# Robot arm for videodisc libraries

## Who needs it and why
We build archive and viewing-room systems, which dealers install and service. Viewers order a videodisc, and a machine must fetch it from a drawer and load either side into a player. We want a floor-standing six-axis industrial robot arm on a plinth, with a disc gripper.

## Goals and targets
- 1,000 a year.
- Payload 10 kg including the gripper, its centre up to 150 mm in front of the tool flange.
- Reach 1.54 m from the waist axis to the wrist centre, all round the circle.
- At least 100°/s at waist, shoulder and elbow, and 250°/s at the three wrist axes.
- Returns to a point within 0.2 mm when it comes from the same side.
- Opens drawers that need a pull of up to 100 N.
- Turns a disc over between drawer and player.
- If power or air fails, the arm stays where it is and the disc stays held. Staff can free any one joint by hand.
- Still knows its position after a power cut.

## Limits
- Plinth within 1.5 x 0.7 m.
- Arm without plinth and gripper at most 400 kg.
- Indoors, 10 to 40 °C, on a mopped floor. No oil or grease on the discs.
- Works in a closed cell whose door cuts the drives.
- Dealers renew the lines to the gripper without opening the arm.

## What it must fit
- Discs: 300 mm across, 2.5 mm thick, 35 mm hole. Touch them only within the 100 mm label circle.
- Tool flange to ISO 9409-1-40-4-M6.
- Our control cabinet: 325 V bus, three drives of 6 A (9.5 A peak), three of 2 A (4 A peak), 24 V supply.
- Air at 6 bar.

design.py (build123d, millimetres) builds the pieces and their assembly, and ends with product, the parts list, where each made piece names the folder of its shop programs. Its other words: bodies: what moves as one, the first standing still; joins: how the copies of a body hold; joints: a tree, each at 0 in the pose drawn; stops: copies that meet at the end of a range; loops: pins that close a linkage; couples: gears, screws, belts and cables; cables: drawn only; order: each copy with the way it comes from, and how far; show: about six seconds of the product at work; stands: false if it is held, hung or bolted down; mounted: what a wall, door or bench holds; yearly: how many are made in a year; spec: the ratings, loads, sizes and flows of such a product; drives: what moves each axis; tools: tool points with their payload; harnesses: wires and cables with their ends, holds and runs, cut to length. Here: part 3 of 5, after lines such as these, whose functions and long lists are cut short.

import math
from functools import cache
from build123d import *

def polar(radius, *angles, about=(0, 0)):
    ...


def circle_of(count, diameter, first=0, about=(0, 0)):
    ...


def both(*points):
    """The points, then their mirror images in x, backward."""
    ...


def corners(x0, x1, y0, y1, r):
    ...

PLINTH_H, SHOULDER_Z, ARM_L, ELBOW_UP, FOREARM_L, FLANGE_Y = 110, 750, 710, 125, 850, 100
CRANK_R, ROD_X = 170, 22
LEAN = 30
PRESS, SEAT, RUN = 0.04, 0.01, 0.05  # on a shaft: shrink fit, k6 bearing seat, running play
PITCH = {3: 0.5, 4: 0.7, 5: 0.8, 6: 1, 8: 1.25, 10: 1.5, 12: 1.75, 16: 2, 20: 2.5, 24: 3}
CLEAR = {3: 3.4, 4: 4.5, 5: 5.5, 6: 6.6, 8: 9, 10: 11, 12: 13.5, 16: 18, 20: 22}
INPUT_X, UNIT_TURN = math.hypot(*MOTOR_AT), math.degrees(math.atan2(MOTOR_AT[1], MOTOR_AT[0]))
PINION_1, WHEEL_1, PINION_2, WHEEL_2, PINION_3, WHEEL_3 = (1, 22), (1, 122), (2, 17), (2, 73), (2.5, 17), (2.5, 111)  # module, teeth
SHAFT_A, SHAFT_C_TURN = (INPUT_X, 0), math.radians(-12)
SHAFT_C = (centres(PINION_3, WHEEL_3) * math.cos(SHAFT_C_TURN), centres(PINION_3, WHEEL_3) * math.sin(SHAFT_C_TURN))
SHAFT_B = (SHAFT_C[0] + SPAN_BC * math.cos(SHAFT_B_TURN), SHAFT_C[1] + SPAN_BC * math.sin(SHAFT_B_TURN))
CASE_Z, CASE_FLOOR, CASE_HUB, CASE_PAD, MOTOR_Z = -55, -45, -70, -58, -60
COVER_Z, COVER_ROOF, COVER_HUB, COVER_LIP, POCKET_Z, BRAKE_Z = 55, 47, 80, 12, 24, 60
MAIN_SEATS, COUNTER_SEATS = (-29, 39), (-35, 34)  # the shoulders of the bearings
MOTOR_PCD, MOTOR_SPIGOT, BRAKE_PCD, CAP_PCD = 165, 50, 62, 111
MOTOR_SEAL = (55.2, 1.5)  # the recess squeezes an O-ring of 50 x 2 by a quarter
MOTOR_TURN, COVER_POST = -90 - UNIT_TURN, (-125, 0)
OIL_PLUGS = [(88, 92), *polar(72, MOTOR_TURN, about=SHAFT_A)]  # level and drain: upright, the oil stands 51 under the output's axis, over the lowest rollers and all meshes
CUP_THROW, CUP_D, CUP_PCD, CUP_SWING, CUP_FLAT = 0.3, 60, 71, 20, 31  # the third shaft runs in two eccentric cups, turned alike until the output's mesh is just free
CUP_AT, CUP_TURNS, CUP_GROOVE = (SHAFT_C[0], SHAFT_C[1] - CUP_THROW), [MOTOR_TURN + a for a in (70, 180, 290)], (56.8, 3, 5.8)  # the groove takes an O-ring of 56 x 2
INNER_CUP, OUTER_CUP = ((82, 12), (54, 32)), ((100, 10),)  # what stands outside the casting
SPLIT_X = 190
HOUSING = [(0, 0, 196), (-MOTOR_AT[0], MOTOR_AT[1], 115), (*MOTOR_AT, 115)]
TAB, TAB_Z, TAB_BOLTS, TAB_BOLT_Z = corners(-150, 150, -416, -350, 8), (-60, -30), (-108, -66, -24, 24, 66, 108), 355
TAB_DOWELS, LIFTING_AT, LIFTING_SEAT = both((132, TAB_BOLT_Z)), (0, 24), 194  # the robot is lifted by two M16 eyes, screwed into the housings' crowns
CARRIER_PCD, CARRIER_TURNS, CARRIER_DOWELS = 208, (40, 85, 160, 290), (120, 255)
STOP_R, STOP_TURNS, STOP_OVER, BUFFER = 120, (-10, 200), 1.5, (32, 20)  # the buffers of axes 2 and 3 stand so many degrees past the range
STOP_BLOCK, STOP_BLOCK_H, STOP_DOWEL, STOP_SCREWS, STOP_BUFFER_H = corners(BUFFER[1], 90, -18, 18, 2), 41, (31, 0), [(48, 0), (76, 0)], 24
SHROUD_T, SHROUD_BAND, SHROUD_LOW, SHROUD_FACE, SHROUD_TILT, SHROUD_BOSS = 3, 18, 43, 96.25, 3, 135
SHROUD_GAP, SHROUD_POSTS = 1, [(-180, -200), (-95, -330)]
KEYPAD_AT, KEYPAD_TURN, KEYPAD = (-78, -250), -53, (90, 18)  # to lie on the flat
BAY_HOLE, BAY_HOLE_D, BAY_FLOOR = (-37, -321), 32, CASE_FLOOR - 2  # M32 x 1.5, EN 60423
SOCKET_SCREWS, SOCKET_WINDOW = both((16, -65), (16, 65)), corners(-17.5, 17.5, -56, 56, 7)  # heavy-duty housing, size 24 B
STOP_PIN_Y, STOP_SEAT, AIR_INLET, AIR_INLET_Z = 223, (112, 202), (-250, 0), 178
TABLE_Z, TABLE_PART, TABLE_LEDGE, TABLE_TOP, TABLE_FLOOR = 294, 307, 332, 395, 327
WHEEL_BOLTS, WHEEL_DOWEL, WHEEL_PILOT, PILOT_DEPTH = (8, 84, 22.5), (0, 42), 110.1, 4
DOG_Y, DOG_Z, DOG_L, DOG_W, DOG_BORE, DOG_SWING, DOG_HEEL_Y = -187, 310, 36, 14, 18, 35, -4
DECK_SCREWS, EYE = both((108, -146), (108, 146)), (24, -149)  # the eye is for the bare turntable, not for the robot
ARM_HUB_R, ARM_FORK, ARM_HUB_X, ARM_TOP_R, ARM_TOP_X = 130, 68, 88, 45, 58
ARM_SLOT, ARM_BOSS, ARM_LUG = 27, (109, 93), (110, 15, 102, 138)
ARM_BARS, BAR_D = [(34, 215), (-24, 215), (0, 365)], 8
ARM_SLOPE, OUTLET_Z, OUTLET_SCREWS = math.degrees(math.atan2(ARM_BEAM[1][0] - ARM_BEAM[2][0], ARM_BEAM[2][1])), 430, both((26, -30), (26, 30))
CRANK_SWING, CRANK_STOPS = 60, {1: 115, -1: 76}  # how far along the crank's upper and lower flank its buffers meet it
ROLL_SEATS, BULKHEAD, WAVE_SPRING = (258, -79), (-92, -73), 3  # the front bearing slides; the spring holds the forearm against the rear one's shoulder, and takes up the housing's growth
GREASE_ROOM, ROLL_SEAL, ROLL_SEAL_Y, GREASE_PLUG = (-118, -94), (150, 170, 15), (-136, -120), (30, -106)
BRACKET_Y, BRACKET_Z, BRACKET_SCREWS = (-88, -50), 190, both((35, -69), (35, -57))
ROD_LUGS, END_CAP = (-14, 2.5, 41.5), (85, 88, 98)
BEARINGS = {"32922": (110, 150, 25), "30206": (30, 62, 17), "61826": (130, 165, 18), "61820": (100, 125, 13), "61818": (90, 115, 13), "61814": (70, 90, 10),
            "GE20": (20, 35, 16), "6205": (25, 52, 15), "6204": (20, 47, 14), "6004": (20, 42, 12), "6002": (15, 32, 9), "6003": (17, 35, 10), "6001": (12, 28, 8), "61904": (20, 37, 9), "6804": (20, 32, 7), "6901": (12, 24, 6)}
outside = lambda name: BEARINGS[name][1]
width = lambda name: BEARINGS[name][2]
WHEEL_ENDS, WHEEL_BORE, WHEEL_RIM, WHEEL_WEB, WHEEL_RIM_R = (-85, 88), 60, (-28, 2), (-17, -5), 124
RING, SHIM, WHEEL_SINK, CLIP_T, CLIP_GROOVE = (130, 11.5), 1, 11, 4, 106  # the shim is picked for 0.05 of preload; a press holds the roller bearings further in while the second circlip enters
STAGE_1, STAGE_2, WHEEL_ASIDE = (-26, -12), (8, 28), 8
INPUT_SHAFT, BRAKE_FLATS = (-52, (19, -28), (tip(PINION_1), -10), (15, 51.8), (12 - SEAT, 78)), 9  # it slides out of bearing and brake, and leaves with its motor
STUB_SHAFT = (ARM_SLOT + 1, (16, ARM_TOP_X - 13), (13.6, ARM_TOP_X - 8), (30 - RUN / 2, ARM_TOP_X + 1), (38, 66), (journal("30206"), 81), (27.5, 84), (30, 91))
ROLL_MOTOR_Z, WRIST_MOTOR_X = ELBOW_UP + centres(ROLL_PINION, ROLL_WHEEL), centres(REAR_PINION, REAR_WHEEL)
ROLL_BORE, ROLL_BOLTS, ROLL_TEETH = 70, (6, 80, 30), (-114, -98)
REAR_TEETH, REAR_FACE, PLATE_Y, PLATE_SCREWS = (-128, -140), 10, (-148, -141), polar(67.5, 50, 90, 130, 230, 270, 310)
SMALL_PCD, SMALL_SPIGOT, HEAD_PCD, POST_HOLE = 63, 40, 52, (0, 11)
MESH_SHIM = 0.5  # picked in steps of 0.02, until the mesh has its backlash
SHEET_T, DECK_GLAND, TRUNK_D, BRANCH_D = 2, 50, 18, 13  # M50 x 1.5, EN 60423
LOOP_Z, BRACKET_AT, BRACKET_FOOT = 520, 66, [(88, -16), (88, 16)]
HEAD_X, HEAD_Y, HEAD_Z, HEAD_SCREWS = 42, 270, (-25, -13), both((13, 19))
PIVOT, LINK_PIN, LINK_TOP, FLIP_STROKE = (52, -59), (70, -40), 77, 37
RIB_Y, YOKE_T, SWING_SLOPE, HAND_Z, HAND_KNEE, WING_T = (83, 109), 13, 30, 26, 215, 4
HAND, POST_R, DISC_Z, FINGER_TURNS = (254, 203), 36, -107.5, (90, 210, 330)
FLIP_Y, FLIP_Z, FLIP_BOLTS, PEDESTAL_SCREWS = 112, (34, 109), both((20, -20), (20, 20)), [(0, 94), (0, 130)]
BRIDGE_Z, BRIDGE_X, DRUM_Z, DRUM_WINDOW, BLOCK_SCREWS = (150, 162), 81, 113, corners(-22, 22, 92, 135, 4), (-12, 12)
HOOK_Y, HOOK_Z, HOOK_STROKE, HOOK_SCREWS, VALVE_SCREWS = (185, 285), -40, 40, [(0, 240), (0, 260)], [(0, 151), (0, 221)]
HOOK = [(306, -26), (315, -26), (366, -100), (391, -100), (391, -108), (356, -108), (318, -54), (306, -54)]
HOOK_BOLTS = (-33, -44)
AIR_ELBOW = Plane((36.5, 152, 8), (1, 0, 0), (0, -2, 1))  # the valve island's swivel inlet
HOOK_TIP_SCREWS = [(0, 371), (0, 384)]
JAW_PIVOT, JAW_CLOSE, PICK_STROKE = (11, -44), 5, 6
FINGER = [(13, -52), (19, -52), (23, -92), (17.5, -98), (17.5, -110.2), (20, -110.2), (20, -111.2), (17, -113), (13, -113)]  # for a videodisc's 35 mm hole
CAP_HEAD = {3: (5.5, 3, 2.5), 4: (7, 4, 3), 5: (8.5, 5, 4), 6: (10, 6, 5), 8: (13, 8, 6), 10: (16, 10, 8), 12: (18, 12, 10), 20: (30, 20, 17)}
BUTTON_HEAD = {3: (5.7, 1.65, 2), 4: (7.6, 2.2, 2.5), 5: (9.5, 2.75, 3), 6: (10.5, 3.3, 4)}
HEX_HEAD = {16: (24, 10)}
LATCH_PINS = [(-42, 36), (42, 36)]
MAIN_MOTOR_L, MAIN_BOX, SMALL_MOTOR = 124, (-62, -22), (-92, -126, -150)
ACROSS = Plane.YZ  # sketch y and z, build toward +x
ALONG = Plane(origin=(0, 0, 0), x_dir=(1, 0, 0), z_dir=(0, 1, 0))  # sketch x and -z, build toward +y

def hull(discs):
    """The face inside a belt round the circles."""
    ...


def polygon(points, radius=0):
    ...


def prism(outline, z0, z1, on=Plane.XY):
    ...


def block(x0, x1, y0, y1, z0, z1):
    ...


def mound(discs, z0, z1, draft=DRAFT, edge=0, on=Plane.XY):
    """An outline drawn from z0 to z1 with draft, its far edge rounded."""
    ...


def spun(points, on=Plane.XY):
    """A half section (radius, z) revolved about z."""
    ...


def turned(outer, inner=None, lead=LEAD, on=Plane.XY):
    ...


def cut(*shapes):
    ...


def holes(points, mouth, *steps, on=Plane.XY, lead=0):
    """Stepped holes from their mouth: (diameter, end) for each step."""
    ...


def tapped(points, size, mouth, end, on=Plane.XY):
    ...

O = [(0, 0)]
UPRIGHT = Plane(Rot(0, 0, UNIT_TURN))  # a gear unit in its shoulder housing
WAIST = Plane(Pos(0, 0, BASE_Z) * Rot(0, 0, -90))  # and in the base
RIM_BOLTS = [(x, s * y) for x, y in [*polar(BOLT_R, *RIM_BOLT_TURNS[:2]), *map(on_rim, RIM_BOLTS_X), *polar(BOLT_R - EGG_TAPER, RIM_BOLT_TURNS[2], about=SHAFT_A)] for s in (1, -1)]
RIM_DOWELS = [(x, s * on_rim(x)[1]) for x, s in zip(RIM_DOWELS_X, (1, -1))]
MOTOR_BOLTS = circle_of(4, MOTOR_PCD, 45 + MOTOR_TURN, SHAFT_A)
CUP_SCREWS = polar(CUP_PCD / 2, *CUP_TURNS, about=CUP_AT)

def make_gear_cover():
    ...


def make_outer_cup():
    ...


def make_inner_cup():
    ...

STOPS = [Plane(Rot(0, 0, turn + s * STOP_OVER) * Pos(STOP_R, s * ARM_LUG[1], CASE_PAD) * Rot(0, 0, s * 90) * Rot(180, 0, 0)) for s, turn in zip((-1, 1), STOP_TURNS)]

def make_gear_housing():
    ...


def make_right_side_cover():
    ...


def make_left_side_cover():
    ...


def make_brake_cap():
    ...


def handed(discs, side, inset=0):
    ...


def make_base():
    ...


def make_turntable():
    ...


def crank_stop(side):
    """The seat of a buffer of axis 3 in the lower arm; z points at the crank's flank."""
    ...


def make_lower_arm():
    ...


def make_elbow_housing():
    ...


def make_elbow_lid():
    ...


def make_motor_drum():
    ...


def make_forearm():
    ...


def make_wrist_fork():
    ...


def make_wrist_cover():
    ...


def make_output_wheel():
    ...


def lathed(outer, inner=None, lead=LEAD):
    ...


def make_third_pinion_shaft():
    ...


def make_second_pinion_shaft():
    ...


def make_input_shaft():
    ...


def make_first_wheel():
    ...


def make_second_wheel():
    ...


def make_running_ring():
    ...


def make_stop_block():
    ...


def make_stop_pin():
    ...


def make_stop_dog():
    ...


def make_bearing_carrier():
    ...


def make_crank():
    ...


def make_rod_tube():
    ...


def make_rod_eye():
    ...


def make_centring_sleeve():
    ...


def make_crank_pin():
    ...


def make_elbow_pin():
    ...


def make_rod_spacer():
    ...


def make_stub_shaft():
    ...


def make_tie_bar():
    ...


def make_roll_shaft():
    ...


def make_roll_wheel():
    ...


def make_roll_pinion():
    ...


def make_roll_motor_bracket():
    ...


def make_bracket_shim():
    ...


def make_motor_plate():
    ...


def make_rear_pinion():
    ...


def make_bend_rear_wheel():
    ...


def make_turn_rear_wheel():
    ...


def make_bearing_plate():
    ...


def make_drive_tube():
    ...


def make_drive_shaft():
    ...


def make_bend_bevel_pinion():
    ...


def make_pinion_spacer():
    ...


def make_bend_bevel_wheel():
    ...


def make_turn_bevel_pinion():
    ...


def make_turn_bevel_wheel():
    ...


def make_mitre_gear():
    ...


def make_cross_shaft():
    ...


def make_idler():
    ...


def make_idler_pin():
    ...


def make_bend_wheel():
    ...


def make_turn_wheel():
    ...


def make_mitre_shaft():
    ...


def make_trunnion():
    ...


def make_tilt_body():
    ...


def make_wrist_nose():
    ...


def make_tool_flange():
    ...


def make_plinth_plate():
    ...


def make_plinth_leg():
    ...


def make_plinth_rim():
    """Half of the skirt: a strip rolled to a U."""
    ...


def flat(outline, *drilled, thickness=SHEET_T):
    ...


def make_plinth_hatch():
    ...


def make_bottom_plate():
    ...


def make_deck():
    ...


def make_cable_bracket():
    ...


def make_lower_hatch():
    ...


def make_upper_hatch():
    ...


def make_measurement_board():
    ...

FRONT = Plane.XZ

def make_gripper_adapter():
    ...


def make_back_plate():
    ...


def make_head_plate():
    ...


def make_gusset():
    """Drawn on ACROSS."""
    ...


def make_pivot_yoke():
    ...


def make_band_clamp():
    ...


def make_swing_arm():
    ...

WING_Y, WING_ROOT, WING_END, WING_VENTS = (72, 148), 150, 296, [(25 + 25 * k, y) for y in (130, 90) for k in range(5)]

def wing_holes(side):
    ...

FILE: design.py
def wing(side):
    """The bent plate under a swing arm, which carries the hand."""
    sin, cos = math.sin(math.radians(SWING_SLOPE)), math.cos(math.radians(SWING_SLOPE))
    root, knee = (HAND_KNEE - WING_ROOT * cos, HAND_Z - WING_ROOT * sin), HAND_KNEE + WING_T * math.tan(math.radians(SWING_SLOPE / 2))
    with BuildPart() as plate:
        add(prism(polygon([root, (HAND_KNEE, HAND_Z), (WING_END, HAND_Z), (WING_END, HAND_Z - WING_T), (knee, HAND_Z - WING_T), (root[0] + WING_T * sin, root[1] - WING_T * cos)]), -WING_Y[1], -WING_Y[0], FRONT))
        for at, radius in (((HAND_KNEE, 100, HAND_Z), 2 * WING_T), ((knee, 100, HAND_Z - WING_T), WING_T)):
            fillet(plate.edges().filter_by(Axis.Y).sort_by_distance(at)[0], radius)
        add(prism(polygon([(228, WING_Y[1]), (WING_END, WING_Y[1]), (WING_END, 232), (280, 248), (228, 248), (212, 232), (212, 172), (228, 156)]), HAND_Z - WING_T, HAND_Z))
        for points, d in wing_holes(side):
            holes(points, HAND_Z, (d, HAND_Z - WING_T))
        holes([(-s, y) for s, y in WING_VENTS], 0, (16, -WING_T), on=Plane(Pos(HAND_KNEE, 0, HAND_Z) * Rot(0, -SWING_SLOPE, 0)))
        if side < 0:
            mirror(about=Plane.YZ, mode=Mode.REPLACE)
    return plate.part


def make_right_wing():
    return wing(1)


def make_left_wing():
    return wing(-1)


def make_abutment_post():
    with BuildPart() as post:
        add(turned((DISC_Z + 3, (12, HAND_Z - WING_T))))
        tapped(O, 5, HAND_Z - WING_T, HAND_Z - WING_T - 14)
    return post.part


def make_finger():
    with BuildPart() as finger:
        add(prism(polygon(FINGER), -3.5, 3.5))
        holes([(z, 0) for z in (-56, -63)], 23, (6, 17), (CLEAR[3], 13), on=ACROSS)
    return finger.part


def make_pedestal():
    with BuildPart() as pedestal:
        add([block(-17, 17, FLIP_Y - 27, FLIP_Y + 27, HEAD_Z[1], FLIP_Z[0] - 12), block(-27, 27, FLIP_Y - 27, FLIP_Y + 27, FLIP_Z[0] - 12, FLIP_Z[0])])
        holes([(x, FLIP_Y + y) for x, y in FLIP_BOLTS], FLIP_Z[0], (5, FLIP_Z[0] - 12))
        tapped(PEDESTAL_SCREWS, 5, HEAD_Z[1], HEAD_Z[1] + 12)
    return pedestal.part


def make_bridge():
    with BuildPart() as bridge:
        add(prism(corners(-BRIDGE_X, BRIDGE_X, -21, 21, 3), *BRIDGE_Z))
        holes(O, BRIDGE_Z[1], (14, BRIDGE_Z[0] + 6), (CLEAR[8], BRIDGE_Z[0]))
        holes([(s * LINK_PIN[0], y) for s in (1, -1) for y in BLOCK_SCREWS], BRIDGE_Z[1], (9.5, BRIDGE_Z[0] + 7), (CLEAR[5], BRIDGE_Z[0]))
    return bridge.part


def make_spring_block():
    """Drawn on ACROSS: it carries a spring drum in its window and the link on its lug."""
    with BuildPart() as frame:
        add(prism(polygon([(-33, 86), (-18, 86), (-18, LINK_TOP - 9), (-3, LINK_TOP - 9), (-3, 86), (33, 86), (33, BRIDGE_Z[0]), (-33, BRIDGE_Z[0])], 2.5), -10, 10))
        cut(prism(DRUM_WINDOW, -10, 10))
        holes([(DRUM_Z, 0)], 33, (6, -33), on=ACROSS)
        holes([(LINK_TOP, 0)], -18, (5, -3), on=ACROSS)
        holes([(y, 0) for y in BLOCK_SCREWS], BRIDGE_Z[0], (5, 135), on=ALONG)
    return frame.part


def make_spring_drum():
    return lathed((-21.7, (32, 21.7)), 6.2)


def make_gripper_link():
    with BuildPart() as link:
        add(prism([(0, z, 6) for z in (LINK_PIN[1], LINK_TOP)], 0, 6 - 4 * RUN))
        holes([(0, LINK_PIN[1]), (0, LINK_TOP)], 0, (6, 6))
    return link.part


def make_drawer_hook():
    with BuildPart() as hook:
        add(prism(polygon(HOOK), -6, 6))
        holes([(z, 0) for z in HOOK_BOLTS], HOOK[0][0] + 28, (8, HOOK[0][0] + 7), (CLEAR[4], HOOK[0][0]), on=ACROSS)
        holes([(y, 0) for _, y in HOOK_TIP_SCREWS], -108, (3, -100), on=ALONG)
    return hook.part


def make_hook_tip():
    return flat(polygon(both((6, 365), (6, 388), (19, 388), (19, 396)), 1), (HOOK_TIP_SCREWS, CLEAR[3]))


# ---------------------------------------------------------------- bought parts
def hexagon(flats):
    return polygon(circle_of(6, flats / math.cos(math.pi / 6)))


def joined(*shapes, less=()):
    with BuildPart() as part:
        add(list(shapes))
        if less:
            cut(*less)
    return part.part


def rod(d, z0, z1, at=(0, 0), on=Plane.XY):
    return prism([(*at, d / 2)], z0, z1, on)


def cap_screw(size, length):
    d, high, key = CAP_HEAD[size]
    return joined(turned((-length, (size, 0), (d, high)), lead=0), less=[prism(hexagon(key), high * 0.45, high)])


def button_screw(size, length):
    d, high, key = BUTTON_HEAD[size]
    return joined(spun([(0, -length), (size / 2, -length), (size / 2, 0), (d / 2, 0), (d / 2, high * 0.25), (d * 0.3, high), (0, high)]), less=[prism(hexagon(key), high * 0.4, high)])


def hex_bolt(size, length):
    return joined(rod(size, -length, 0), prism(hexagon(HEX_HEAD[size][0]), 0, HEX_HEAD[size][1]))


def shoulder_screw(d, length, size):
    return joined(turned((-1.4 * size, (size, 0), (d - RUN, length), (d * 1.6, length + d * 0.7)), lead=0), less=[prism(hexagon(d / 2), length + d * 0.3, length + d)])


def ring(bore, d, high):
    return lathed((0, (d, high)), bore, 0)


def bearing_ring(name, outer):
    """A tapered roller bearing has its cup's thick side at z = 0."""
    bore, d, wide = BEARINGS[name]
    middle, cone = bore / 2 + 0.16 * (d - bore), (d - bore) * 0.16 * name.startswith("3")
    race = [(middle, 0), *([(middle + 2, wide / 2)] if name.startswith("G") else []), (middle + cone, wide)]
    narrower = [rod(d + 1, z, z + 2) for z in (0, wide - 2) if outer and name.startswith("G")]
    return joined(spun([(d / 2, wide), (d / 2, 0), *((r + (0.25 if name.startswith("6") else 0.05), z) for r, z in race)] if outer else [(bore / 2, wide), (bore / 2, 0), *race]), less=narrower)


def lip_seal(bore, d, wide):
    r, out = bore / 2, d / 2
    return joined(spun([(r, wide * 0.3), (r + 1.5, 0.5), (r + 2.5, 0.5), (r + 2.5, wide - 2), (out - 1.5, wide - 2), (out - 1.5, 0), (out, 0), (out, wide), (r + 0.8, wide)]))


def o_ring(bore, cord):
    with BuildPart() as seal:
        Torus((bore + cord) / 2, cord / 2)
    return seal.part


def make_end_cap():
    d, z0, z1 = END_CAP
    return lathed((z0, (d, z1)), (z0, (d - 5, z1 - 2), (0, z1)), 1)


def gland(size, long, high, bore=0):
    """A cable gland, or without a bore a blanking plug; its shoulder is at z = 0."""
    return joined(rod(size, -long, 0), prism(hexagon(size + 5), 0, high), less=[rod(bore, -long, high), rod(size - 8, -long, 0)] if bore else [])


def hexagon_spacer(size, long, flats, stud, deep):
    return joined(prism(hexagon(flats), 0, long), rod(size, -stud, 0), less=[rod(size, long - deep, long)])


def make_circlip():
    eyes = polar(58, -9, 9)
    return joined(rod(120, 0, CLIP_T, (-2.6, 0)), *(rod(9.6, 0, CLIP_T, p) for p in eyes), less=[rod(CLIP_GROOVE, 0, CLIP_T), block(0, 70, -4, 4, 0, CLIP_T), *(rod(3.5, 0, CLIP_T, p) for p in eyes)])


def make_oil_plug():
    return joined(turned((-10, (12, 0), (17, 3)), lead=0), less=[prism(hexagon(6), -3, 3)])


def make_eye_bolt():
    with BuildPart() as bolt:
        add(turned((-17, (10, 0), (25, 8)), lead=0))
        with Locations(Pos(0, 0, 23) * Rot(90, 0, 0)):
            Torus(15, 5)
    return bolt.part


def make_air_inlet():
    return joined(rod(12, -22, 0), prism(hexagon(17), 0, 7), rod(11, 7, 24), less=[rod(4, -22, 24)])


def make_stop_buffer():
    return lathed((2, BUFFER), lead=1.5)


def make_buffer_stud():
    return lathed((-10, (8, 0), (BUFFER[0], 2)), lead=0)


def make_grease_plug():
    return joined(rod(10, -8, 0), less=[prism(hexagon(5), -4, 0)])


def make_wave_spring():
    """Six waves, drawn 0.2 higher than they sit."""
    thick, d = 1.5, outside("61820") - 1
    rise = WAVE_SPRING + 0.2 - thick
    sections = [Rot(0, 0, a) * Wire.make_polygon([(r, 0, z + rise * math.sin(math.radians(3 * a)) ** 2) for r, z in ((56, 0), (d / 2, 0), (d / 2, thick), (56, thick))]) for a in range(0, 351, 10)]
    return joined(Solid.make_loft(sections, True))


def make_edge_strip():
    return joined(mound(handed(HOUSING, 1, -1.5), 0, SHROUD_BAND, 3), less=[mound(HOUSING, 0, SHROUD_BAND, 3) & block(-400, 400, -400, 400, SHROUD_GAP, SHROUD_BAND), prism(handed(HOUSING, 1, SHROUD_T), 0, SHROUD_GAP)])


def make_earth_bar():
    return joined(block(-7, 7, -6, 6, 0, 2), block(7, 53, -6, 6, 0, 9), less=[rod(CLEAR[6], 0, 2)])


def make_tool_outlet():
    return joined(prism(corners(-32, 32, -46, 46, 5), 0, 3), prism(polygon([(12, 3), (12, 24), (30, 24), (44, 3)]), -21, 21, ACROSS), less=[rod(CLEAR[4], 0, 3, p) for p in OUTLET_SCREWS])


def make_main_motor_stator():
    """The flange's face is at z = 0; the terminal box is on +y, its sockets face the rear."""
    fins = [p for k in range(6) for p in ((64, -16 - 16 * k), (74, -22 - 16 * k), (74, -25 - 16 * k), (64, -31 - 16 * k))]
    with BuildPart() as motor:
        add([spun([(0, -10), (64, -10), *fins, (64, -MAIN_MOTOR_L + 10), (0, -MAIN_MOTOR_L + 10)]), prism(corners(-71, 71, -71, 71, 12), -10, 0), rod(MOTOR_SPIGOT - RUN, 0, 5)])
        add(prism(corners(-24, 24, 55, 100, 4), *MAIN_BOX))
        holes(circle_of(4, MOTOR_PCD, 45), 0, (CLEAR[8], -10))
        holes(O, 5, (17.2, -14), (71, -100), (17.2, -MAIN_MOTOR_L))
    return motor.part


def make_main_motor_rotor():
    return lathed((-MAIN_MOTOR_L + 4, (17, -99.8), (70, -14.2), (17, INPUT_SHAFT[0] - MOTOR_Z), (14 + SEAT, 28)), lead=0)


def make_main_resolver():
    return lathed((-MAIN_MOTOR_L, (120, -MAIN_MOTOR_L + 10)), (-MAIN_MOTOR_L, (0, -MAIN_MOTOR_L + 3), (17.2, -MAIN_MOTOR_L + 10)), 0)


def make_brake_magnet():
    with BuildPart() as brake:
        add([turned((0, (72, 42)), (0, (24, 6), (52, 16), (24, 42))), block(30, 44.5, -6, 6, 24, 38)])
        holes(circle_of(3, BRAKE_PCD, 60), 42, (7.5, 33), (CLEAR[4], 0))
    return brake.part


def make_brake_disc():
    half = (BRAKE_FLATS + RUN) / 2
    return joined(turned((2, (20, 6.2), (50, 15.8), (20, 22)), lead=0), less=[rod(12 + RUN, 2, 22) & block(-7, 7, -half, half, 2, 22)])


def small_body():
    return hull(corners(-30, 30, -30, 30, 5)).cut(*(hull([(*p, 7)]) for p in circle_of(4, SMALL_PCD + 5, 45))).faces().sort_by(SortBy.AREA)[-1]

def make_wrist_motor_stator():
    """The flange's face is at z = 0; the socket block is on -y."""
    with BuildPart() as motor:
        add([prism(corners(-30, 30, -30, 30, 5), -6, 0), prism(small_body(), SMALL_MOTOR[0], -6), rod(SMALL_SPIGOT - RUN, 0, 2.5)])
        holes(circle_of(4, SMALL_PCD, 45), 0, (CLEAR[4], -6))
        holes(O, 2.5, (9.2, -12), (31, -84), (9.2, SMALL_MOTOR[0]))
    return motor.part


def make_wrist_motor_brake():
    return joined(prism(small_body(), *SMALL_MOTOR[:2]), less=[rod(9.2, *SMALL_MOTOR[:2])])


def make_wrist_resolver():
    return joined(prism(small_body(), *SMALL_MOTOR[1:]), block(-17, 17, -43, -25, SMALL_MOTOR[2], SMALL_MOTOR[1]), less=[rod(9.2, SMALL_MOTOR[1], SMALL_MOTOR[2] + 5)])


def make_wrist_motor_rotor():
    return lathed((SMALL_MOTOR[2] + 6, (9, -83.8), (30, -12.2), (9 + SEAT, 30)), lead=0)


def make_planetary_case():
    with BuildPart() as case:
        add([rod(60, -48, 0), prism(corners(-30, 30, -30, 30, 5), -66, -48), rod(SMALL_SPIGOT - RUN, 0, 3)])
        holes(O, 3, (14.2, -20), (40, -32), (18, -63), (SMALL_SPIGOT, -66))
        holes(circle_of(4, HEAD_PCD, 45), 0, (5, -10))
        holes(circle_of(4, SMALL_PCD, 45), -66, (4, -56))
    return case.part


def make_planetary_carrier():
    return lathed((-31.8, (39, -20.2), (14 + SEAT, 27)), lead=0)


def make_planetary_sun():
    return lathed((-60, (17.6, -32.3)), (-60, (9, -35), (0, -32.3)), 0)


def make_socket_housing():
    with BuildPart() as housing:
        add([prism(corners(-21.5, 21.5, -70, 70, 4), 0, 4), prism(corners(-21.5, 21.5, -60, 60, 5), 4, 28), block(-14, 14, -50, 50, -14, 0)])
        add([rod(6, -24, 24, (y * 0.75, 14), ACROSS) for y, _ in LATCH_PINS])
        cut(block(-17, 17, -52, 52, 20, 28))
        holes(SOCKET_SCREWS, 4, (CLEAR[4], 0))
    return housing.part


def make_socket_latch():
    pin = LATCH_PINS[1]
    pivot = (pin[0] * 0.75, 14)
    cheeks = [prism([(*pivot, 7), (75, 36, 6), (*pin, 6)], s * 21.6, s * 23.1, ACROSS) for s in (1, -1)]
    return joined(*cheeks, block(-22, 22, 73, 77, 31, 41), less=[rod(5.2, -24, 24, pin, ACROSS), rod(6, -24, 24, pivot, ACROSS)])


def make_plug_hood():
    return joined(mound(corners(-21.5, 21.5, -60, 60, 7), 28, 92, 2, 4), rod(36, 55, 62, (0, 66), FRONT), rod(24, 62, 84, (0, 66), FRONT),
                  block(-16.9, 16.9, -51.9, 51.9, 20, 28), *(rod(5, -22.2, 22.2, p, ACROSS) for p in LATCH_PINS))


def make_hood_gland():
    return joined(prism(hexagon(32), 62, 68), rod(29, 68, 72), prism(hexagon(32), 72, 83), less=[rod(24, 62, 83)])


def make_brake_keypad():
    long, wide = KEYPAD
    slot = lambda grow: [(s * (long - wide) / 2, 0, wide / 2 + grow) for s in (1, -1)]
    barb = polygon(both((wide / 2 + 0.6, -SHROUD_T - 0.1), (wide / 2 - 0.3, -9)))
    return joined(prism(slot(-0.15), -14, 0), prism(slot(2), 0, 2), *(rod(9, 2, 5, ((k - 2.5) * 14, 0)) for k in range(6)), *(prism(barb, x - 3, x + 3, ACROSS) for x in (-24, 24)))


def cable_clip(d):
    """The screw is at the origin; the bundle runs along x at (y, z) = clip_eye(d)."""
    return joined(rod(d + 3, -7.5, 7.5, clip_eye(d), ACROSS), block(-7.5, 7.5, -7, clip_eye(d)[0], 0, 2), less=[rod(d, -8, 8, clip_eye(d), ACROSS), rod(CLEAR[6], 0, 2)])


def clip_eye(d):
    return d / 2 + 9, d / 2 + 2.5


def make_valve_island():
    valves = [block(-30, 30, 157 + 10 * k, 166 + 10 * k, 14, 36) for k in range(6)]
    elbow = [rod(10, 0, 12, (0, 0)).moved(AIR_ELBOW.location), block(30, 41, 147, 157, 3, 13)]
    return joined(block(-30, 30, 145, 227, 0, 14), *valves, *elbow, less=[rod(CLEAR[5], 0, 14, p) for p in VALVE_SCREWS])


def make_flip_cylinder():
    z0, z1 = FLIP_Z
    return joined(prism(corners(-27, 27, -27, 27, 5), z0, z1), less=[rod(40, z1 - 24 - FLIP_STROKE - 0.1, z1 - 12), rod(16.1, z1 - 12, z1), *(rod(CLEAR[5], z0, z1, p) for p in FLIP_BOLTS), *(rod(9.5, z1 - 6, z1, p) for p in FLIP_BOLTS)])


def make_flip_piston():
    return lathed((FLIP_Z[1] - 24, (39.9, FLIP_Z[1] - 12), (16, BRIDGE_Z[0])), (FLIP_Z[1] - 24, (0, BRIDGE_Z[0] - 14), (8, BRIDGE_Z[0])), 0)


def make_picker_cylinder():
    return joined(prism(corners(-16, 16, -16, 16, 3), 0, 78), less=[rod(20, 40 - PICK_STROKE, 50), prism(hexagon(7.1), 0, 40), *(rod(4, 0, 12, p) for p in circle_of(4, 28, 45))])


def make_picker_piston():
    return joined(rod(19.9, 40, 50), prism(hexagon(7), -16, 40), rod(5, -24, -16))


def make_finger_actuator():
    slots = [Rot(0, 0, a) * block(5, 20, -3.55, 3.55, -50, -38) for a in (0, 120, 240)]
    pins = [Rot(0, 0, a) * rod(2, -4, 4, JAW_PIVOT, FRONT) for a in (0, 120, 240)]
    return joined(joined(turned((-49, (34, -36), (44, -30), (34, 2), (26, HAND_Z - 16))), less=[*slots, rod(5, 0, HAND_Z - 16)]), *pins)


def make_actuator_jaw():
    return joined(block(8, 13, -3.5, 3.5, -67, -46), rod(7, -3.5, 3.5, JAW_PIVOT, FRONT), less=[rod(2.05, -4, 4, JAW_PIVOT, FRONT), *(rod(3, 7, 14, (0, z), ACROSS) for z in (-56, -63))])


def make_hook_cylinder():
    y0, y1 = HOOK_Y
    rooms = [rod(d, a, b, (s * 13, -HOOK_Z), ALONG) for s in (1, -1) for d, a, b in ((16, y0 + 20, y0 + 30 + HOOK_STROKE), (8.1, y0 + 30, y1))]
    return joined(block(-25, 25, y0, y1, HOOK_Z - 15, HEAD_Z[0]), less=[*rooms, *(rod(5, HEAD_Z[0] - 12, HEAD_Z[0], p) for p in HOOK_SCREWS)])


def make_hook_slide():
    y0, face = HOOK_Y[0], HOOK[0][0]
    rods = [rod(d, a, b, (s * 13, -HOOK_Z), ALONG) for s in (1, -1) for d, a, b in ((15.9, y0 + 20, y0 + 30), (8, y0 + 30, face - 10))]
    return joined(block(-24, 24, face - 10, face, HOOK_Z - 14, HOOK_Z + 14), *rods, less=[rod(4, face - 10, face, (0, -z), ALONG) for z in HOOK_BOLTS])


def make_disc_sensor():
    return joined(rod(12, -58, 12), prism(hexagon(17), 0, 4))


# ---------------------------------------------------------------- list of pieces
A356, IRON, AL, AL_SHEET, S235, C45 = "aluminium A356", "ductile iron", "aluminium 6061-T6", "aluminium 5052-H32", "mild steel S235", "steel C45"
CASE_STEEL, ALLOY, POM = "case-hardening steel 16MnCr5", "alloy steel 42CrMo4", "acetal (POM)"
GREY, PALE, BLACK = "#5d5f59 paint", "#8b8c82 paint", "black paint"
MADE = [
    (A356, GREY, [make_base, make_gear_cover, make_gear_housing, make_lower_arm, make_elbow_housing, make_elbow_lid, make_motor_drum, make_forearm, make_wrist_fork]),
    (A356, BLACK, [make_brake_cap]),
    (IRON, GREY, [make_turntable, make_crank, make_bearing_carrier]),
    ("ABS", "#5d5f59 plastic", [make_right_side_cover, make_left_side_cover]),
    (ALLOY, "steel", [make_output_wheel, make_stub_shaft, make_crank_pin, make_elbow_pin, make_drive_tube, make_drive_shaft, make_mitre_shaft, make_idler_pin, make_tool_flange]),
    (CASE_STEEL, "steel", [make_third_pinion_shaft, make_second_pinion_shaft, make_input_shaft, make_first_wheel, make_second_wheel, make_roll_pinion, make_rear_pinion, make_bend_rear_wheel,
                           make_turn_rear_wheel, make_cross_shaft, make_idler, make_bend_wheel, make_turn_wheel]),
    (CASE_STEEL, "steel", [make_bend_bevel_pinion, make_bend_bevel_wheel, make_turn_bevel_pinion, make_turn_bevel_wheel, make_mitre_gear]),
    (ALLOY, "steel", [make_roll_wheel]),
    (C45, "steel", [make_running_ring, make_roll_shaft, make_trunnion, make_rod_spacer, make_centring_sleeve]),
    (C45, "blackened steel", [make_stop_block, make_tie_bar]),
    (C45, GREY, [make_inner_cup, make_outer_cup]),
    (ALLOY, "blackened steel", [make_stop_pin, make_stop_dog]),
    (S235, GREY, [make_rod_tube, make_rod_eye, make_bottom_plate, make_deck, make_cable_bracket, make_lower_hatch, make_upper_hatch]),
    (S235, PALE, [make_plinth_plate, make_plinth_leg, make_plinth_hatch]),
    ("stainless steel 304", "stainless steel", [make_plinth_rim, make_hook_tip, make_bracket_shim]),
    (AL, GREY, [make_wrist_cover, make_tilt_body, make_wrist_nose]),
    (AL, "aluminium", [make_roll_motor_bracket, make_motor_plate, make_pinion_spacer, make_bearing_plate, make_gripper_adapter, make_back_plate, make_head_plate, make_pivot_yoke, make_swing_arm,
                       make_abutment_post, make_pedestal, make_bridge, make_spring_block, make_gripper_link, make_drawer_hook, make_gusset, make_band_clamp]),
    (AL_SHEET, "aluminium", [make_right_wing, make_left_wing]),
    (POM, "black plastic", [make_spring_drum]),
    ("PA6", "white plastic", [make_finger]),
    ("FR4", "green plastic", [make_measurement_board]),
]
PIECES, MAKERS, PLACES, BODIES, JOINS, JOINTS, COUPLES, DRIVES, ORDER = {}, {}, {}, {"base": []}, [], [], [], [], []
for material, finish, makers in MADE:
    for maker in makers:
        folder = maker.__name__.removeprefix("make_")
        name = folder.replace("_", " ").capitalize()
        PIECES[name], MAKERS[name] = {"folder": folder, "material": material, "finish": finish}, cache(maker)


def bought(name, sold_as, maker, finish=None, **words):
    if name not in PIECES:
        PIECES[name], MAKERS[name] = {"bought": sold_as, **({"finish": finish} if finish else {}), **words}, cache(maker)
    return name


def threads(size, z0, z1, points=O, male=False, pitch=None, on=Plane.XY):
    return [{"male": male, "d": size, "pitch": pitch or PITCH[size], "from": at(on.location, x, y, z0), "to": at(on.location, x, y, z1)} for x, y in points]


# ---------------------------------------------------------------- places, bodies, joints and order, from the base out
def at(frame, x=0, y=0, z=0):
    return [round(v, 4) for v in (frame * Pos(x, y, z)).position]


def way(frame, x=0, y=0, z=1):
    return [round(v, 6) for v in (frame * Pos(x, y, z)).position - frame.position]


def put(name, body, place, *joins):
    """A copy of a piece on a body; joins are (other copy, kind)."""
    PLACES.setdefault(name, []).append(place)
    copy = f"{name}-{len(PLACES[name])}"
    BODIES.setdefault(body, []).append(copy)
    JOINS.extend([copy, other, kind] for other, kind in joins if other)
    return copy


def step(steps, copies, frame=None, travel=0, **words):
    """A step of the order: the copies come in along the frame's z, from travel away."""
    coming = {"from": way(frame, z=math.copysign(1, travel)), "travel": abs(travel)} if travel else {}
    steps.append({"put": [copies] if isinstance(copies, str) else list(copies), **coming, **words})
    return copies


def fit(steps, name, body, place, travel, *joins):
    return step(steps, put(name, body, place, *joins), place, travel)


def group(name, steps):
    ORDER.append({"group": name, "steps": steps})
    return "@" + name


def press(*pairs):
    JOINS.extend([a, b, "press"] for a, b in zip(pairs[::2], pairs[1::2]))


OVER = Rot(180, 0, 0)
SCREWS = {"Screw": ("ISO4762", cap_screw), "Button screw": ("ISO7380", button_screw), "Bolt": ("ISO4017", hex_bolt)}


def screws(steps, size, length, body, frame, points, z, side=1, kind="Screw", travel=None):
    """Screws whose heads bear at z, on that side of it."""  # all but the covers' go in with threadlocker, as the stub shafts do
    standard, maker = SCREWS[kind]
    name = bought(f"{kind} M{size}x{length}", f"{standard} M{size}x{length}", lambda: maker(size, length), "zinc steel" if kind == "Bolt" else "blackened steel")
    return step(steps, [put(name, body, frame * Pos(x, y, z) * (OVER if side < 0 else Pos())) for x, y in points], frame, side * (travel or length + 5))


def dowels(steps, d, length, body, frame, points, z, into, travel):
    name = bought(f"Dowel {d}x{length}", f"ISO2338 {d}x{length}", lambda: lathed((0, (d, length)), lead=d / 10))
    return step(steps, [put(name, body, frame * Pos(x, y, z), (into, "press")) for x, y in points], frame, travel)


def bearing(steps, size, inner_body, outer_body, place, travel, shaft=None, housing=None):
    # All ball bearings have clearance C3 for their tight seats, and those outside the oil are sealed, 2RS
    kind = {"3": "tapered roller bearing", "G": "sealed maintenance-free spherical plain bearing", "6": "sealed thin ball bearing, clearance C3,"}[size[0]]
    sold_as = f"BEARING {size}" if len(size) == 4 and size[0] == "6" else "{} {}, {} x {} x {}".format(kind, size, *BEARINGS[size])
    words = {} if sold_as.startswith("BEARING") else {"finish": "steel", "material": "bearing steel 100Cr6"}
    names = [bought(f"Bearing {size} {which} ring", sold_as, lambda o=which == "outer": bearing_ring(size, o), **words) for which in ("inner", "outer")]
    return step(steps, [put(names[0], inner_body, place, (shaft, "press")), put(names[1], outer_body, place, (housing, "press"))], place, travel)


def seal(steps, sizes, body, place, housing, travel=40):
    label = "x".join(map(str, sizes))
    return fit(steps, bought(f"Lip seal {label}", f"radial shaft seal {label} NBR, DIN 3760", lambda: lip_seal(*sizes), "black rubber", material="rubber NBR"), body, place, travel, (housing, "press"))


def shim(steps, bore, d, body, place, travel):
    return fit(steps, bought(f"Mesh shim {bore}", f"shim washer {bore} x {d} x {MESH_SHIM}", lambda: ring(bore + 0.1, d, MESH_SHIM), "steel", material="spring steel"), body, place, travel)


def hinge(name, on, moves, frame, limits=None, **words):
    JOINTS.append({"name": name, "type": "hinge", "on": on, "moves": moves, "at": at(frame), "axis": way(frame), **({"range": list(limits)} if limits else {}), **words})


def slide(name, on, moves, frame, limits):
    hinge(name, on, moves, frame, limits, type="slide")


def couple(follows, drive, ratio, follower, driver, **words):
    COUPLES.append({"follows": follows, "drive": drive, "ratio": ratio, "between": [follower, driver], **words})


def in_mesh(gear, centre, mate, mate_centre, mate_turn=0):
    """How far a gear is turned so that it meshes with its mate."""
    line = math.degrees(math.atan2(centre[1] - mate_centre[1], centre[0] - mate_centre[0]))
    return (line + 180 + (180 + (line - mate_turn) * mate[1]) / gear[1]) % (360 / gear[1])


ROBOT = Pos(0, 0, PLINTH_H)
SHOULDER = ROBOT * Pos(0, 0, SHOULDER_Z)
ARM = SHOULDER * Rot(LEAN, 0, 0)
ELBOW = ARM * Pos(0, 0, ARM_L) * Rot(-LEAN, 0, 0)
ROLL = ELBOW * Pos(0, 0, ELBOW_UP) * ALONG.location
WRIST = ELBOW * Pos(0, FOREARM_L, ELBOW_UP)
TOOL = WRIST * Pos(0, FLANGE_Y, 0)
RIGHT, LEFT, FORE, BACK = ACROSS.location, Rot(0, 180, 0) * ACROSS.location, ALONG.location, ALONG.location * OVER
HOUSINGS = [SHOULDER * Rot(0, 0, turn) * Pos(SPLIT_X, 0, 0) * RIGHT for turn in (0, 180)]
UNITS = {"waist": ROBOT * WAIST.location, "shoulder": HOUSINGS[0] * UPRIGHT.location, "crank": HOUSINGS[1] * UPRIGHT.location}
MOTORS = {axis: unit * Pos(*SHAFT_A, MOTOR_Z) * Rot(0, 0, MOTOR_TURN + 180 * (axis == "waist")) for axis, unit in UNITS.items()}

MAIN_MOTOR, WRIST_MOTOR = "brushless AC servo motor 1.8 kW, 5.7 N m, 3000 rpm, 6 A, with resolver and shaft seal, flange made to order", "brushless AC servo motor 400 W, 1.27 N m, 3000 rpm, 2 A, with 24 V brake and resolver"
BRAKE, GEARHEAD = "spring-applied brake 24 V 18 W, 12 N m", "planetary gearbox, size 60, 10:1"
bought("Main motor stator", MAIN_MOTOR, make_main_motor_stator, BLACK, material=S235, grams=6800)
bought("Main motor rotor", MAIN_MOTOR, make_main_motor_rotor, "steel", material=C45, grams=2400)
bought("Main resolver", MAIN_MOTOR, make_main_resolver, BLACK, material=AL, grams=400)
bought("Brake magnet", BRAKE, make_brake_magnet, "zinc steel", material=S235, grams=950)
bought("Brake disc", BRAKE, make_brake_disc, "steel", material=C45, grams=120)
bought("Wrist motor stator", WRIST_MOTOR, make_wrist_motor_stator, BLACK, material=AL, grams=950)
bought("Wrist motor rotor", WRIST_MOTOR, make_wrist_motor_rotor, "steel", material=C45, grams=400)
bought("Wrist motor brake", WRIST_MOTOR, make_wrist_motor_brake, "zinc steel", material=S235, grams=500)
bought("Wrist resolver", WRIST_MOTOR, make_wrist_resolver, BLACK, material=AL, grams=200)
bought("Planetary case", GEARHEAD, make_planetary_case, "blackened steel", material=S235, grams=750, threads=threads(5, 0, -10, circle_of(4, HEAD_PCD, 45)) + threads(4, -66, -56, circle_of(4, SMALL_PCD, 45)))
bought("Planetary carrier", GEARHEAD, make_planetary_carrier, "steel", material=C45)
bought("Planetary sun", GEARHEAD, make_planetary_sun, "steel", material=C45)
bought("O-ring", "ORING 110x2.5", lambda: o_ring(110, 2.5))
bought("Motor O-ring", "ORING 50x2", lambda: o_ring(MOTOR_SPIGOT, 2))
bought("Cup O-ring", "ORING 56x2", lambda: o_ring(CUP_D - 4, 2))
bought("Shim", "shim washer DIN 988, 110 x 140 x 1", lambda: ring(110.2, 140, SHIM), "steel", material="spring steel")
bought("Circlip", "circlip DIN 471, 110 x 4", make_circlip, "blackened steel", material="spring steel", flexible=True)
bought("Oil plug", "screw plug DIN 908 M12 x 1.5", make_oil_plug, "zinc steel", material=S235, threads=threads(12, 0, -10, male=True, pitch=1.5))
bought("Grease plug", "screw plug DIN 906 M10 x 1", make_grease_plug, "zinc steel", material=S235, threads=threads(10, 0, -8, male=True, pitch=1))
MAIN_RATING = {"rated": 830, "peak": 1300, "speed": 115, "brake": True}  # 5.7 and 8.9 N m at 3000 rpm, through 155.5:1 at 94%


def gear_unit(steps, axis, case, fixed, output, turn):
    """Fills a gear case with three spur stages, and closes it. Gives the output wheel, the cover and the motor."""
    unit, motor, upper = UNITS[axis], MOTORS[axis], []
    third, second, first = (f"{axis} {name}" for name in ("third shaft", "second shaft", "motor"))
    c = unit * Pos(*SHAFT_C) * Rot(0, 0, turn_c := in_mesh(PINION_3, SHAFT_C, WHEEL_3, (0, 0), turn))
    b = unit * Pos(*SHAFT_B) * Rot(0, 0, turn_b := in_mesh(PINION_2, SHAFT_B, WHEEL_2, SHAFT_C, turn_c))
    a = unit * Pos(*SHAFT_A) * Rot(0, 0, in_mesh(PINION_1, SHAFT_A, WHEEL_1, SHAFT_B, turn_b))
    shaft_b = fit(bench_b := [], "Second pinion shaft", second, b, 0)
    wheel_b = fit(bench_b, "First wheel", second, b, -45, (shaft_b, "press"))
    shaft_c = fit(bench_c := [], "Third pinion shaft", third, c, 0)
    wheel_c = fit(bench_c, "Second wheel", third, c, 45, (shaft_c, "press"))

    def cup(name, face, side, flange, length):
        place = unit * Pos(*CUP_AT, face)
        spigot = fit(bench := [], name, fixed, place, 0)
        fit(bench, "Cup O-ring", fixed, place * Pos(0, 0, -side * sum(CUP_GROOVE[1:]) / 2), -side * 30, (spigot, "press"))
        step(steps, group(f"{axis} {name.lower()}", bench), unit, side * 35)
        screws(steps, 5, length, fixed, unit, CUP_SCREWS, face + side * flange, side, travel=55)
        return spigot

    inner_cup = cup("Inner cup", MOTOR_Z, -1, INNER_CUP[0][1], 25)
    for bench, size, body, place, shaft, seat in ((bench_b, "6204", second, b, shaft_b, case), (bench_c, "6205", third, c, shaft_c, inner_cup)):
        bearing(bench, size, body, fixed, place * Pos(0, 0, COUNTER_SEATS[0] - width(size)), -25, shaft, seat)  # pressed on by the inner ring, the shaft's other end on the anvil
        upper.append(bearing(bench, size, body, fixed, place * Pos(0, 0, COUNTER_SEATS[1]), 25, shaft)[1])
    wheel = fit(steps, "Output wheel", output, unit * Rot(0, 0, turn), 140)
    # Their wheels overlap, so the countershafts are lowered in mesh into the warm case; the output wheel, still without bearings, makes way for them
    step(pair := [], group(second, bench_b))
    step(pair, group(third, bench_c), unit * Plane((0, 0, 0), z_dir=Vector(SHAFT_C) - Vector(SHAFT_B)).location, 60)
    step(steps, group(f"{axis} countershafts", pair), unit, 140, aside={wheel: way(unit, *polar(-WHEEL_ASIDE, math.degrees(SHAFT_C_TURN))[0], 0)})
    dowels(steps, 8, 20, fixed, unit, RIM_DOWELS, -10, case, 30)
    cover = fit(steps, "Gear cover", fixed, unit, 100, (upper[0], "press"))  # on a film of flange sealant, which isn't drawn
    screws(steps, 8, 40, fixed, unit, RIM_BOLTS, POCKET_Z, travel=80)
    press(upper[1], cup("Outer cup", COVER_Z + 2, 1, OUTER_CUP[0][1], 20))
    for seat, housing in ((unit * Pos(0, 0, MAIN_SEATS[0]) * OVER, case), (unit * Pos(0, 0, MAIN_SEATS[1]), cover)):
        bearing(steps, "32922", output, fixed, seat, 70, wheel, housing)
        beside = seat * Pos(0, 0, width("32922"))
        runner = fit(bench := [], "Running ring", output, beside, 0)
        fit(bench, "O-ring", output, beside * Pos(0, 0, RING[1] / 2), 15, (runner, "press"))
        step(steps, group(f"ring in {housing}", bench), seat, 45)
        seal(steps, (RING[0], outside("32922"), 10), fixed, beside * Pos(0, 0, 1), housing)
        fit(steps, "Shim", output, beside * Pos(0, 0, RING[1]), 25)
        fit(steps, "Circlip", output, beside * Pos(0, 0, RING[1] + SHIM), 25)
    seal(steps, (15, 24, 7), fixed, a * Pos(0, 0, 44), cover)
    stator, _, rotor = step(bench := [], [put("Main motor stator", fixed, motor), put("Main resolver", fixed, motor), put("Main motor rotor", first, motor)])
    shaft_a = fit(bench, "Input shaft", first, a, 30, (rotor, "press"))  # shrunk on warm, as all pinions on motors are, so no force goes through the motor
    fit(bench, "Motor O-ring", fixed, motor * Pos(0, 0, MOTOR_SEAL[1] / 2), 150)
    step(steps, group(first, bench), unit, -175)
    screws(steps, 8, 25, fixed, unit, MOTOR_BOLTS, MOTOR_Z - 10, -1)
    bearing(steps, "6001", first, fixed, a * Pos(0, 0, BRAKE_Z - width("6001")), 40, None, cover)
    brake = unit * Pos(*SHAFT_A, BRAKE_Z)
    step(steps, [put("Brake magnet", fixed, brake), put("Brake disc", first, a * Pos(0, 0, BRAKE_Z))], unit, 35)
    screws(steps, 4, 40, fixed, brake, circle_of(3, BRAKE_PCD, 60), 33, travel=55)
    step(steps, [put("Oil plug", fixed, unit * Pos(*p, COVER_Z + 2)) for p in OIL_PLUGS], unit, 20)
    for body, place in ((third, c), (second, b), (first, a)):
        hinge(body, fixed, body, place)
    couple(third, axis, -WHEEL_3[1] / PINION_3[1], shaft_c, wheel)
    couple(second, third, -WHEEL_2[1] / PINION_2[1], shaft_b, wheel_c)
    couple(first, second, -WHEEL_1[1] / PINION_1[1], shaft_a, wheel_b)
    return wheel, cover, [stator, rotor]


# Axis 1
base = fit(ORDER, "Base", "base", ROBOT, 0)
hinge("waist", "base", "stand", UNITS["waist"], (-180, 180))
wheel, _, motor = gear_unit(ORDER, "waist", base, "base", "stand", 0)  # its oil stands 30 over the split, and is drawn off through the rear plug; the upper roller bearing is packed with grease
DRIVES.append({"joint": "waist", "by": motor, **MAIN_RATING})  # this motor is changed from below, with the robot bolted on trestles
dowels(ORDER, 8, 20, "stand", UNITS["waist"], [WHEEL_DOWEL], WHEEL_ENDS[1] - 10, wheel, 25)
table = fit(ORDER, "Turntable", "stand", ROBOT, 60)
screws(ORDER, 10, 180, "stand", UNITS["waist"], circle_of(*WHEEL_BOLTS), WHEEL_ENDS[0] + WHEEL_SINK, -1, travel=330)
fit(ORDER, "Stop pin", "base", ROBOT * Pos(0, STOP_PIN_Y), 60, (base, "press"))
DOG = ROBOT * Pos(0, DOG_Y, DOG_Z)
hinge("stop dog", "stand", "stop dog", DOG * Pos(0, 0, 6), (-DOG_SWING, DOG_SWING))  # no hand moves it: the stop pin pushes it over, so that the waist turns a full 180 each way
DECK = ROBOT * Pos(0, 0, TABLE_TOP)
for name, size, long, bore in (("Deck gland", DECK_GLAND, 10, TRUNK_D), ("Bay gland", BAY_HOLE_D, 8, BRANCH_D), ("Blanking plug", BAY_HOLE_D, 8, 0)):
    bought(name, f"{'split cable gland' if bore else 'blanking plug'} M{size} x 1.5", lambda size=size, long=long, bore=bore: gland(size, long, 14 if bore else 4, bore), "black plastic",
           material="PA6", threads=threads(size, 0, -long, male=True, pitch=1.5))
bought("Gland nut", "gland locknut M50 x 1.5", lambda: joined(prism(hexagon(60), 0, 8), less=[rod(DECK_GLAND, 0, 8)]), "black plastic", material="PA6", threads=threads(DECK_GLAND, 0, 8, pitch=1.5))
fit(bench := [], "Deck", "stand", DECK, 0)
fit(bench, "Deck gland", "stand", DECK * Pos(0, 0, SHEET_T), 20)
fit(bench, "Gland nut", "stand", DECK * OVER, 15)
fit(bench, "Cable bracket", "stand", DECK * Pos(BRACKET_AT, 0, SHEET_T), 20)
screws(bench, 5, 12, "stand", DECK, BRACKET_FOOT, 2 * SHEET_T)
bought("Nut M5", "ISO4032 M5", lambda: joined(prism(hexagon(8), 0, 4.7), less=[rod(5, 0, 5)]))
step(bench, [put("Nut M5", "stand", DECK * Pos(*p) * OVER) for p in BRACKET_FOOT], DECK, -15)
step(ORDER, group("deck", bench), DECK, 30)
screws(ORDER, 5, 10, "stand", DECK, DECK_SCREWS, SHEET_T, kind="Button screw")
bought("Eye bolt", "lifting eye bolt DIN 580 M10", make_eye_bolt, "zinc steel", material=S235, threads=threads(10, 0, -17, male=True))
fit(ORDER, "Eye bolt", "stand", DECK * Pos(*EYE, SHEET_T), 25)

# Axes 2 and 3
hinge("shoulder", "stand", "lower arm", SHOULDER * RIGHT, [turn - 90 - LEAN for turn in STOP_TURNS])
hinge("elbow", "lower arm", "upper arm", ELBOW * RIGHT, (LEAN - CRANK_SWING, LEAN + CRANK_SWING))
hinge("crank", "stand", "crank", UNITS["crank"])
WHEELS, CRANK, CUSHION = [ARM * Pos(SPLIT_X, 0, 0) * RIGHT, HOUSINGS[1]], SHOULDER * RIGHT, "stop buffer 32 x 20, polyurethane 92 Shore A bonded to a plate with an M8 stud"
CARRIER_AT, PINS = CRANK * Pos(0, 0, -SPLIT_X - CASE_PAD), [frame * RIGHT * Pos(-CRANK_R, 0) for frame in (SHOULDER, ELBOW)]
bought("Buffer stud", CUSHION, make_buffer_stud, "zinc steel", material=C45, threads=threads(8, 0, -10, male=True))
bought("Stop buffer", CUSHION, make_stop_buffer, "black rubber", material="TPU")


def buffer(steps, body, place):
    stud = put("Buffer stud", body, place)
    step(steps, [stud, put("Stop buffer", body, place, (stud, "glue"))], place, 15)


def shoulder_unit(side, axis, output, turn, arm_ring=None):
    place = HOUSINGS[side]
    housing = fit(bench := [], "Gear housing", "stand", place, 0)
    wheel, _, motor = gear_unit(bench, axis, housing, "stand", output, turn)
    dowels(bench, 8, 20, output, WHEELS[side], [WHEEL_DOWEL], WHEEL_ENDS[0] - 10, wheel, -25)
    if arm_ring:
        fit(bench, "Centring sleeve", output, CRANK, 25, (wheel, "press"))
        dowels(bench, 8, 20, "stand", place, polar(CARRIER_PCD / 2, *CARRIER_DOWELS), CASE_PAD - 10, housing, -25)
        fit(bench, "Bearing carrier", "stand", CARRIER_AT, 50, (arm_ring, "press"))
        screws(bench, 8, 35, "stand", place, polar(CARRIER_PCD / 2, *CARRIER_TURNS), CASE_PAD - 23, -1, travel=50)
    else:
        for stop in (place * plane.location for plane in STOPS):
            dowels(bench, 12, 28, "stand", stop, [STOP_DOWEL], -14, housing, 25)
            fit(bench, "Stop block", "stand", stop, 25)
            screws(bench, 10, 40, "stand", stop, STOP_SCREWS, STOP_BLOCK_H - 17, travel=60)
            buffer(bench, "stand", stop * Pos(BUFFER[1], 0, STOP_BUFFER_H) * Rot(0, -90, 0))
    fit(bench, "Bay gland" if side else "Blanking plug", "stand", place * Pos(*BAY_HOLE, CASE_Z) * OVER, 15)
    dowels(ORDER, 12, 28, "stand", place * Pos(0, -SHOULDER_Z), TAB_DOWELS, TAB_Z[0] - 14, table, 25)
    step(ORDER, group(f"{axis} unit", bench), place, 220)
    screws(ORDER, 12, 45, "stand", place, [(x, TAB_BOLT_Z - SHOULDER_Z) for x in TAB_BOLTS], TAB_Z[1] - 6, travel=110)
    return motor


ROD = SHOULDER * Pos(ROD_X, -CRANK_R, 0) * Rot(LEAN, 0, 0)
tube, rod_rings = fit(rod_steps := [], "Rod tube", "rod", ROD, 0), []
for place, body, travel in ((ROD * RIGHT, "crank", -20), (ROD * Pos(0, 0, ARM_L) * RIGHT * OVER, "upper arm", 20)):  # the eyes' shoulders face opposite ways, and hold the rod sideways
    eye = step(rod_steps, put("Rod eye", "rod", place, (tube, "weld")), ROD, travel)
    rod_rings.append(bearing(rod_steps, "GE20", body, "rod", place * Pos(0, 0, -width("GE20") / 2), 35, None, eye)[0])
fit(rod_steps, "Rod spacer", "upper arm", PINS[1], -20)
hinge("rod", "crank", "rod", ROD * RIGHT)

DRIVES.append({"joint": "shoulder", "by": shoulder_unit(0, "shoulder", "lower arm", LEAN - UNIT_TURN), **MAIN_RATING})
arm = fit(bench := [], "Lower arm", "lower arm", ARM, 0)
step(bench, [put("Tie bar", "lower arm", ARM * RIGHT * Pos(*p), (arm, "press")) for p in ARM_BARS], ARM * RIGHT, 170)
for side in CRANK_STOPS:
    buffer(bench, "lower arm", ARM * crank_stop(side).location)
crank = fit(crank_steps := [], "Crank", "crank", CRANK, 0)
fit(crank_steps, "Crank pin", "crank", PINS[0], 45, (crank, "press"), (rod_rings[0], "press"))
rings = bearing(bench, "61826", "stand", "lower arm", CRANK * Pos(0, 0, -ARM_BOSS[1]), -40, None, arm)
step(crank_steps, group("rod", rod_steps), CRANK, 40)
fit(crank_steps, bought("Pin washer", "washer 8.4 x 24 x 2", lambda: ring(8.4, 24, 2), "zinc steel", material=S235), "crank", PINS[0] * Pos(0, 0, ROD_X + 8), 20)
screws(crank_steps, 8, 16, "crank", PINS[0], O, ROD_X + 10)
step(ORDER, group("lower arm", bench), CRANK, -250)
screws(ORDER, 10, 180, "lower arm", WHEELS[0], circle_of(*WHEEL_BOLTS), WHEEL_ENDS[1] - WHEEL_SINK, travel=200)
step(ORDER, group("crank", crank_steps), path=[[45, 0, 0], [0, -200, -120]])
DRIVES.append({"joint": "elbow", "with": "shoulder", "by": shoulder_unit(1, "crank", "crank", -UNIT_TURN, rings[0]), **MAIN_RATING})  # it turns the crank, and the rod works the elbow
screws(ORDER, 10, 180, "crank", WHEELS[1], circle_of(*WHEEL_BOLTS), WHEEL_ENDS[1] - WHEEL_SINK, travel=200)

housing = step(ORDER, put("Elbow housing", "upper arm", ELBOW), ELBOW, 130)
PIECES["Stub shaft"]["threads"] = threads(16, STUB_SHAFT[0], STUB_SHAFT[1][1], male=True, pitch=1.5) + threads(30, STUB_SHAFT[-2][1], STUB_SHAFT[-1][1], male=True, pitch=1.5)

PIECES["Lower arm"]["threads"] = [t for s in (1, -1) for t in threads(16, s * (ARM_TOP_X - 9), s * ARM_SLOT, [(0, ARM_L)], pitch=1.5, on=ACROSS)]
bought("Locknut", "self-locking bearing nut KM6, M30 x 1.5", lambda: joined(ring(30, 45, 7), less=[Rot(0, 0, a) * block(20.5, 24, -2.5, 2.5, 0, 7) for a in (0, 90, 180, 270)]), "steel", material=C45, threads=threads(30, 0, 7, pitch=1.5))
for side in (ELBOW * RIGHT, ELBOW * LEFT):
    stub = fit(ORDER, "Stub shaft", "lower arm", side, 75)
    seal(ORDER, (38, 54, 5), "upper arm", side * Pos(0, 0, 65.5) * OVER, housing, -40)
    bearing(ORDER, "30206", "lower arm", "upper arm", side * Pos(0, 0, 66), 35, stub, housing)
    fit(ORDER, "Locknut", "lower arm", side * Pos(0, 0, 66 + width("30206")), 20)
    fit(ORDER, bought("Elbow cap", "sealing end cap 85 x 10, NBR", make_end_cap, "black rubber", material="rubber NBR"), "upper arm", side, 15, (housing, "press"))
fit(ORDER, "Elbow pin", "upper arm", PINS[1], 175, (housing, "press"), (rod_rings[1], "press"))


def wrist_motor(steps, fixed, turning, place, travel):
    parts = [put(name, fixed, place) for name in ("Wrist motor stator", "Wrist motor brake", "Wrist resolver")] + [put("Wrist motor rotor", turning, place)]
    step(steps, parts, place, travel)
    hinge(turning, fixed, turning, place)
    return [parts[0], parts[-1]]


# Axis 4
hinge("roll", "upper arm", "forearm", ROLL, (-200, 200))
shaft = fit(bench := [], "Roll shaft", "forearm", ROLL, 0)
bearing(bench, "61820", "forearm", "upper arm", ROLL * Pos(0, 0, ROLL_SEATS[0]), -370, shaft)
fit(ORDER, bought("Wave spring", "bearing preload wave spring 112 x 124, 4.4 free, 1750 N at 3", make_wave_spring, "steel", material="spring steel", flexible=True), "upper arm", ROLL * Pos(0, 0, ROLL_SEATS[0] - WAVE_SPRING), 45)
step(ORDER, group("roll shaft", bench), ROLL, 390)
bearing(ORDER, "61818", "forearm", "upper arm", ROLL * Pos(0, 0, BULKHEAD[0]), -135, shaft, housing)
seal(ORDER, (110, outside("61820"), 12), "upper arm", ROLL * Pos(0, 0, 274), housing)
roll_wheel = fit(bench := [], "Roll wheel", "forearm", ROLL, 0)
rings = bearing(bench, "6004", "drive tube", "forearm", ROLL * Pos(0, 0, ROLL_TEETH[0]), -20, None, roll_wheel)
step(ORDER, group("roll wheel", bench), ROLL, -125)
screws(ORDER, 5, 25, "forearm", ROLL, circle_of(*ROLL_BOLTS), ROLL_TEETH[0] + 6, -1, travel=130)
seal(ORDER, ROLL_SEAL, "upper arm", ROLL * Pos(0, 0, ROLL_SEAL_Y[1]) * OVER, housing, 100)
ROLL_DRIVE = ELBOW * Pos(0, 0, ROLL_MOTOR_Z) * FORE
HEAD = ROLL_DRIVE * Pos(0, 0, BRACKET_Y[1]) * OVER
SMALL_MOTORS = [HEAD * Pos(0, 0, -66) * Rot(0, 0, -90), *(ROLL * Pos(s * WRIST_MOTOR_X, 0, PLATE_Y[0]) for s in (-1, 1))]
bracket = fit(bench := [], "Roll motor bracket", "upper arm", ROLL_DRIVE, 0)
pinion_ring, _ = bearing(bench, "61904", "roll pinion", "upper arm", ROLL_DRIVE * Pos(0, 0, BRACKET_Y[0]), -20, None, bracket)
_, carrier, sun = step(bench, [put("Planetary case", "upper arm", HEAD), put("Planetary carrier", "roll pinion", HEAD), put("Planetary sun", "roll motor", HEAD)], HEAD, -50)
screws(bench, 5, 40, "upper arm", ROLL_DRIVE, circle_of(4, HEAD_PCD, 45), BRACKET_Y[0] + 6, -1, travel=50)
motor = wrist_motor(bench, "upper arm", "roll motor", SMALL_MOTORS[0], -40)
press(sun, motor[1])
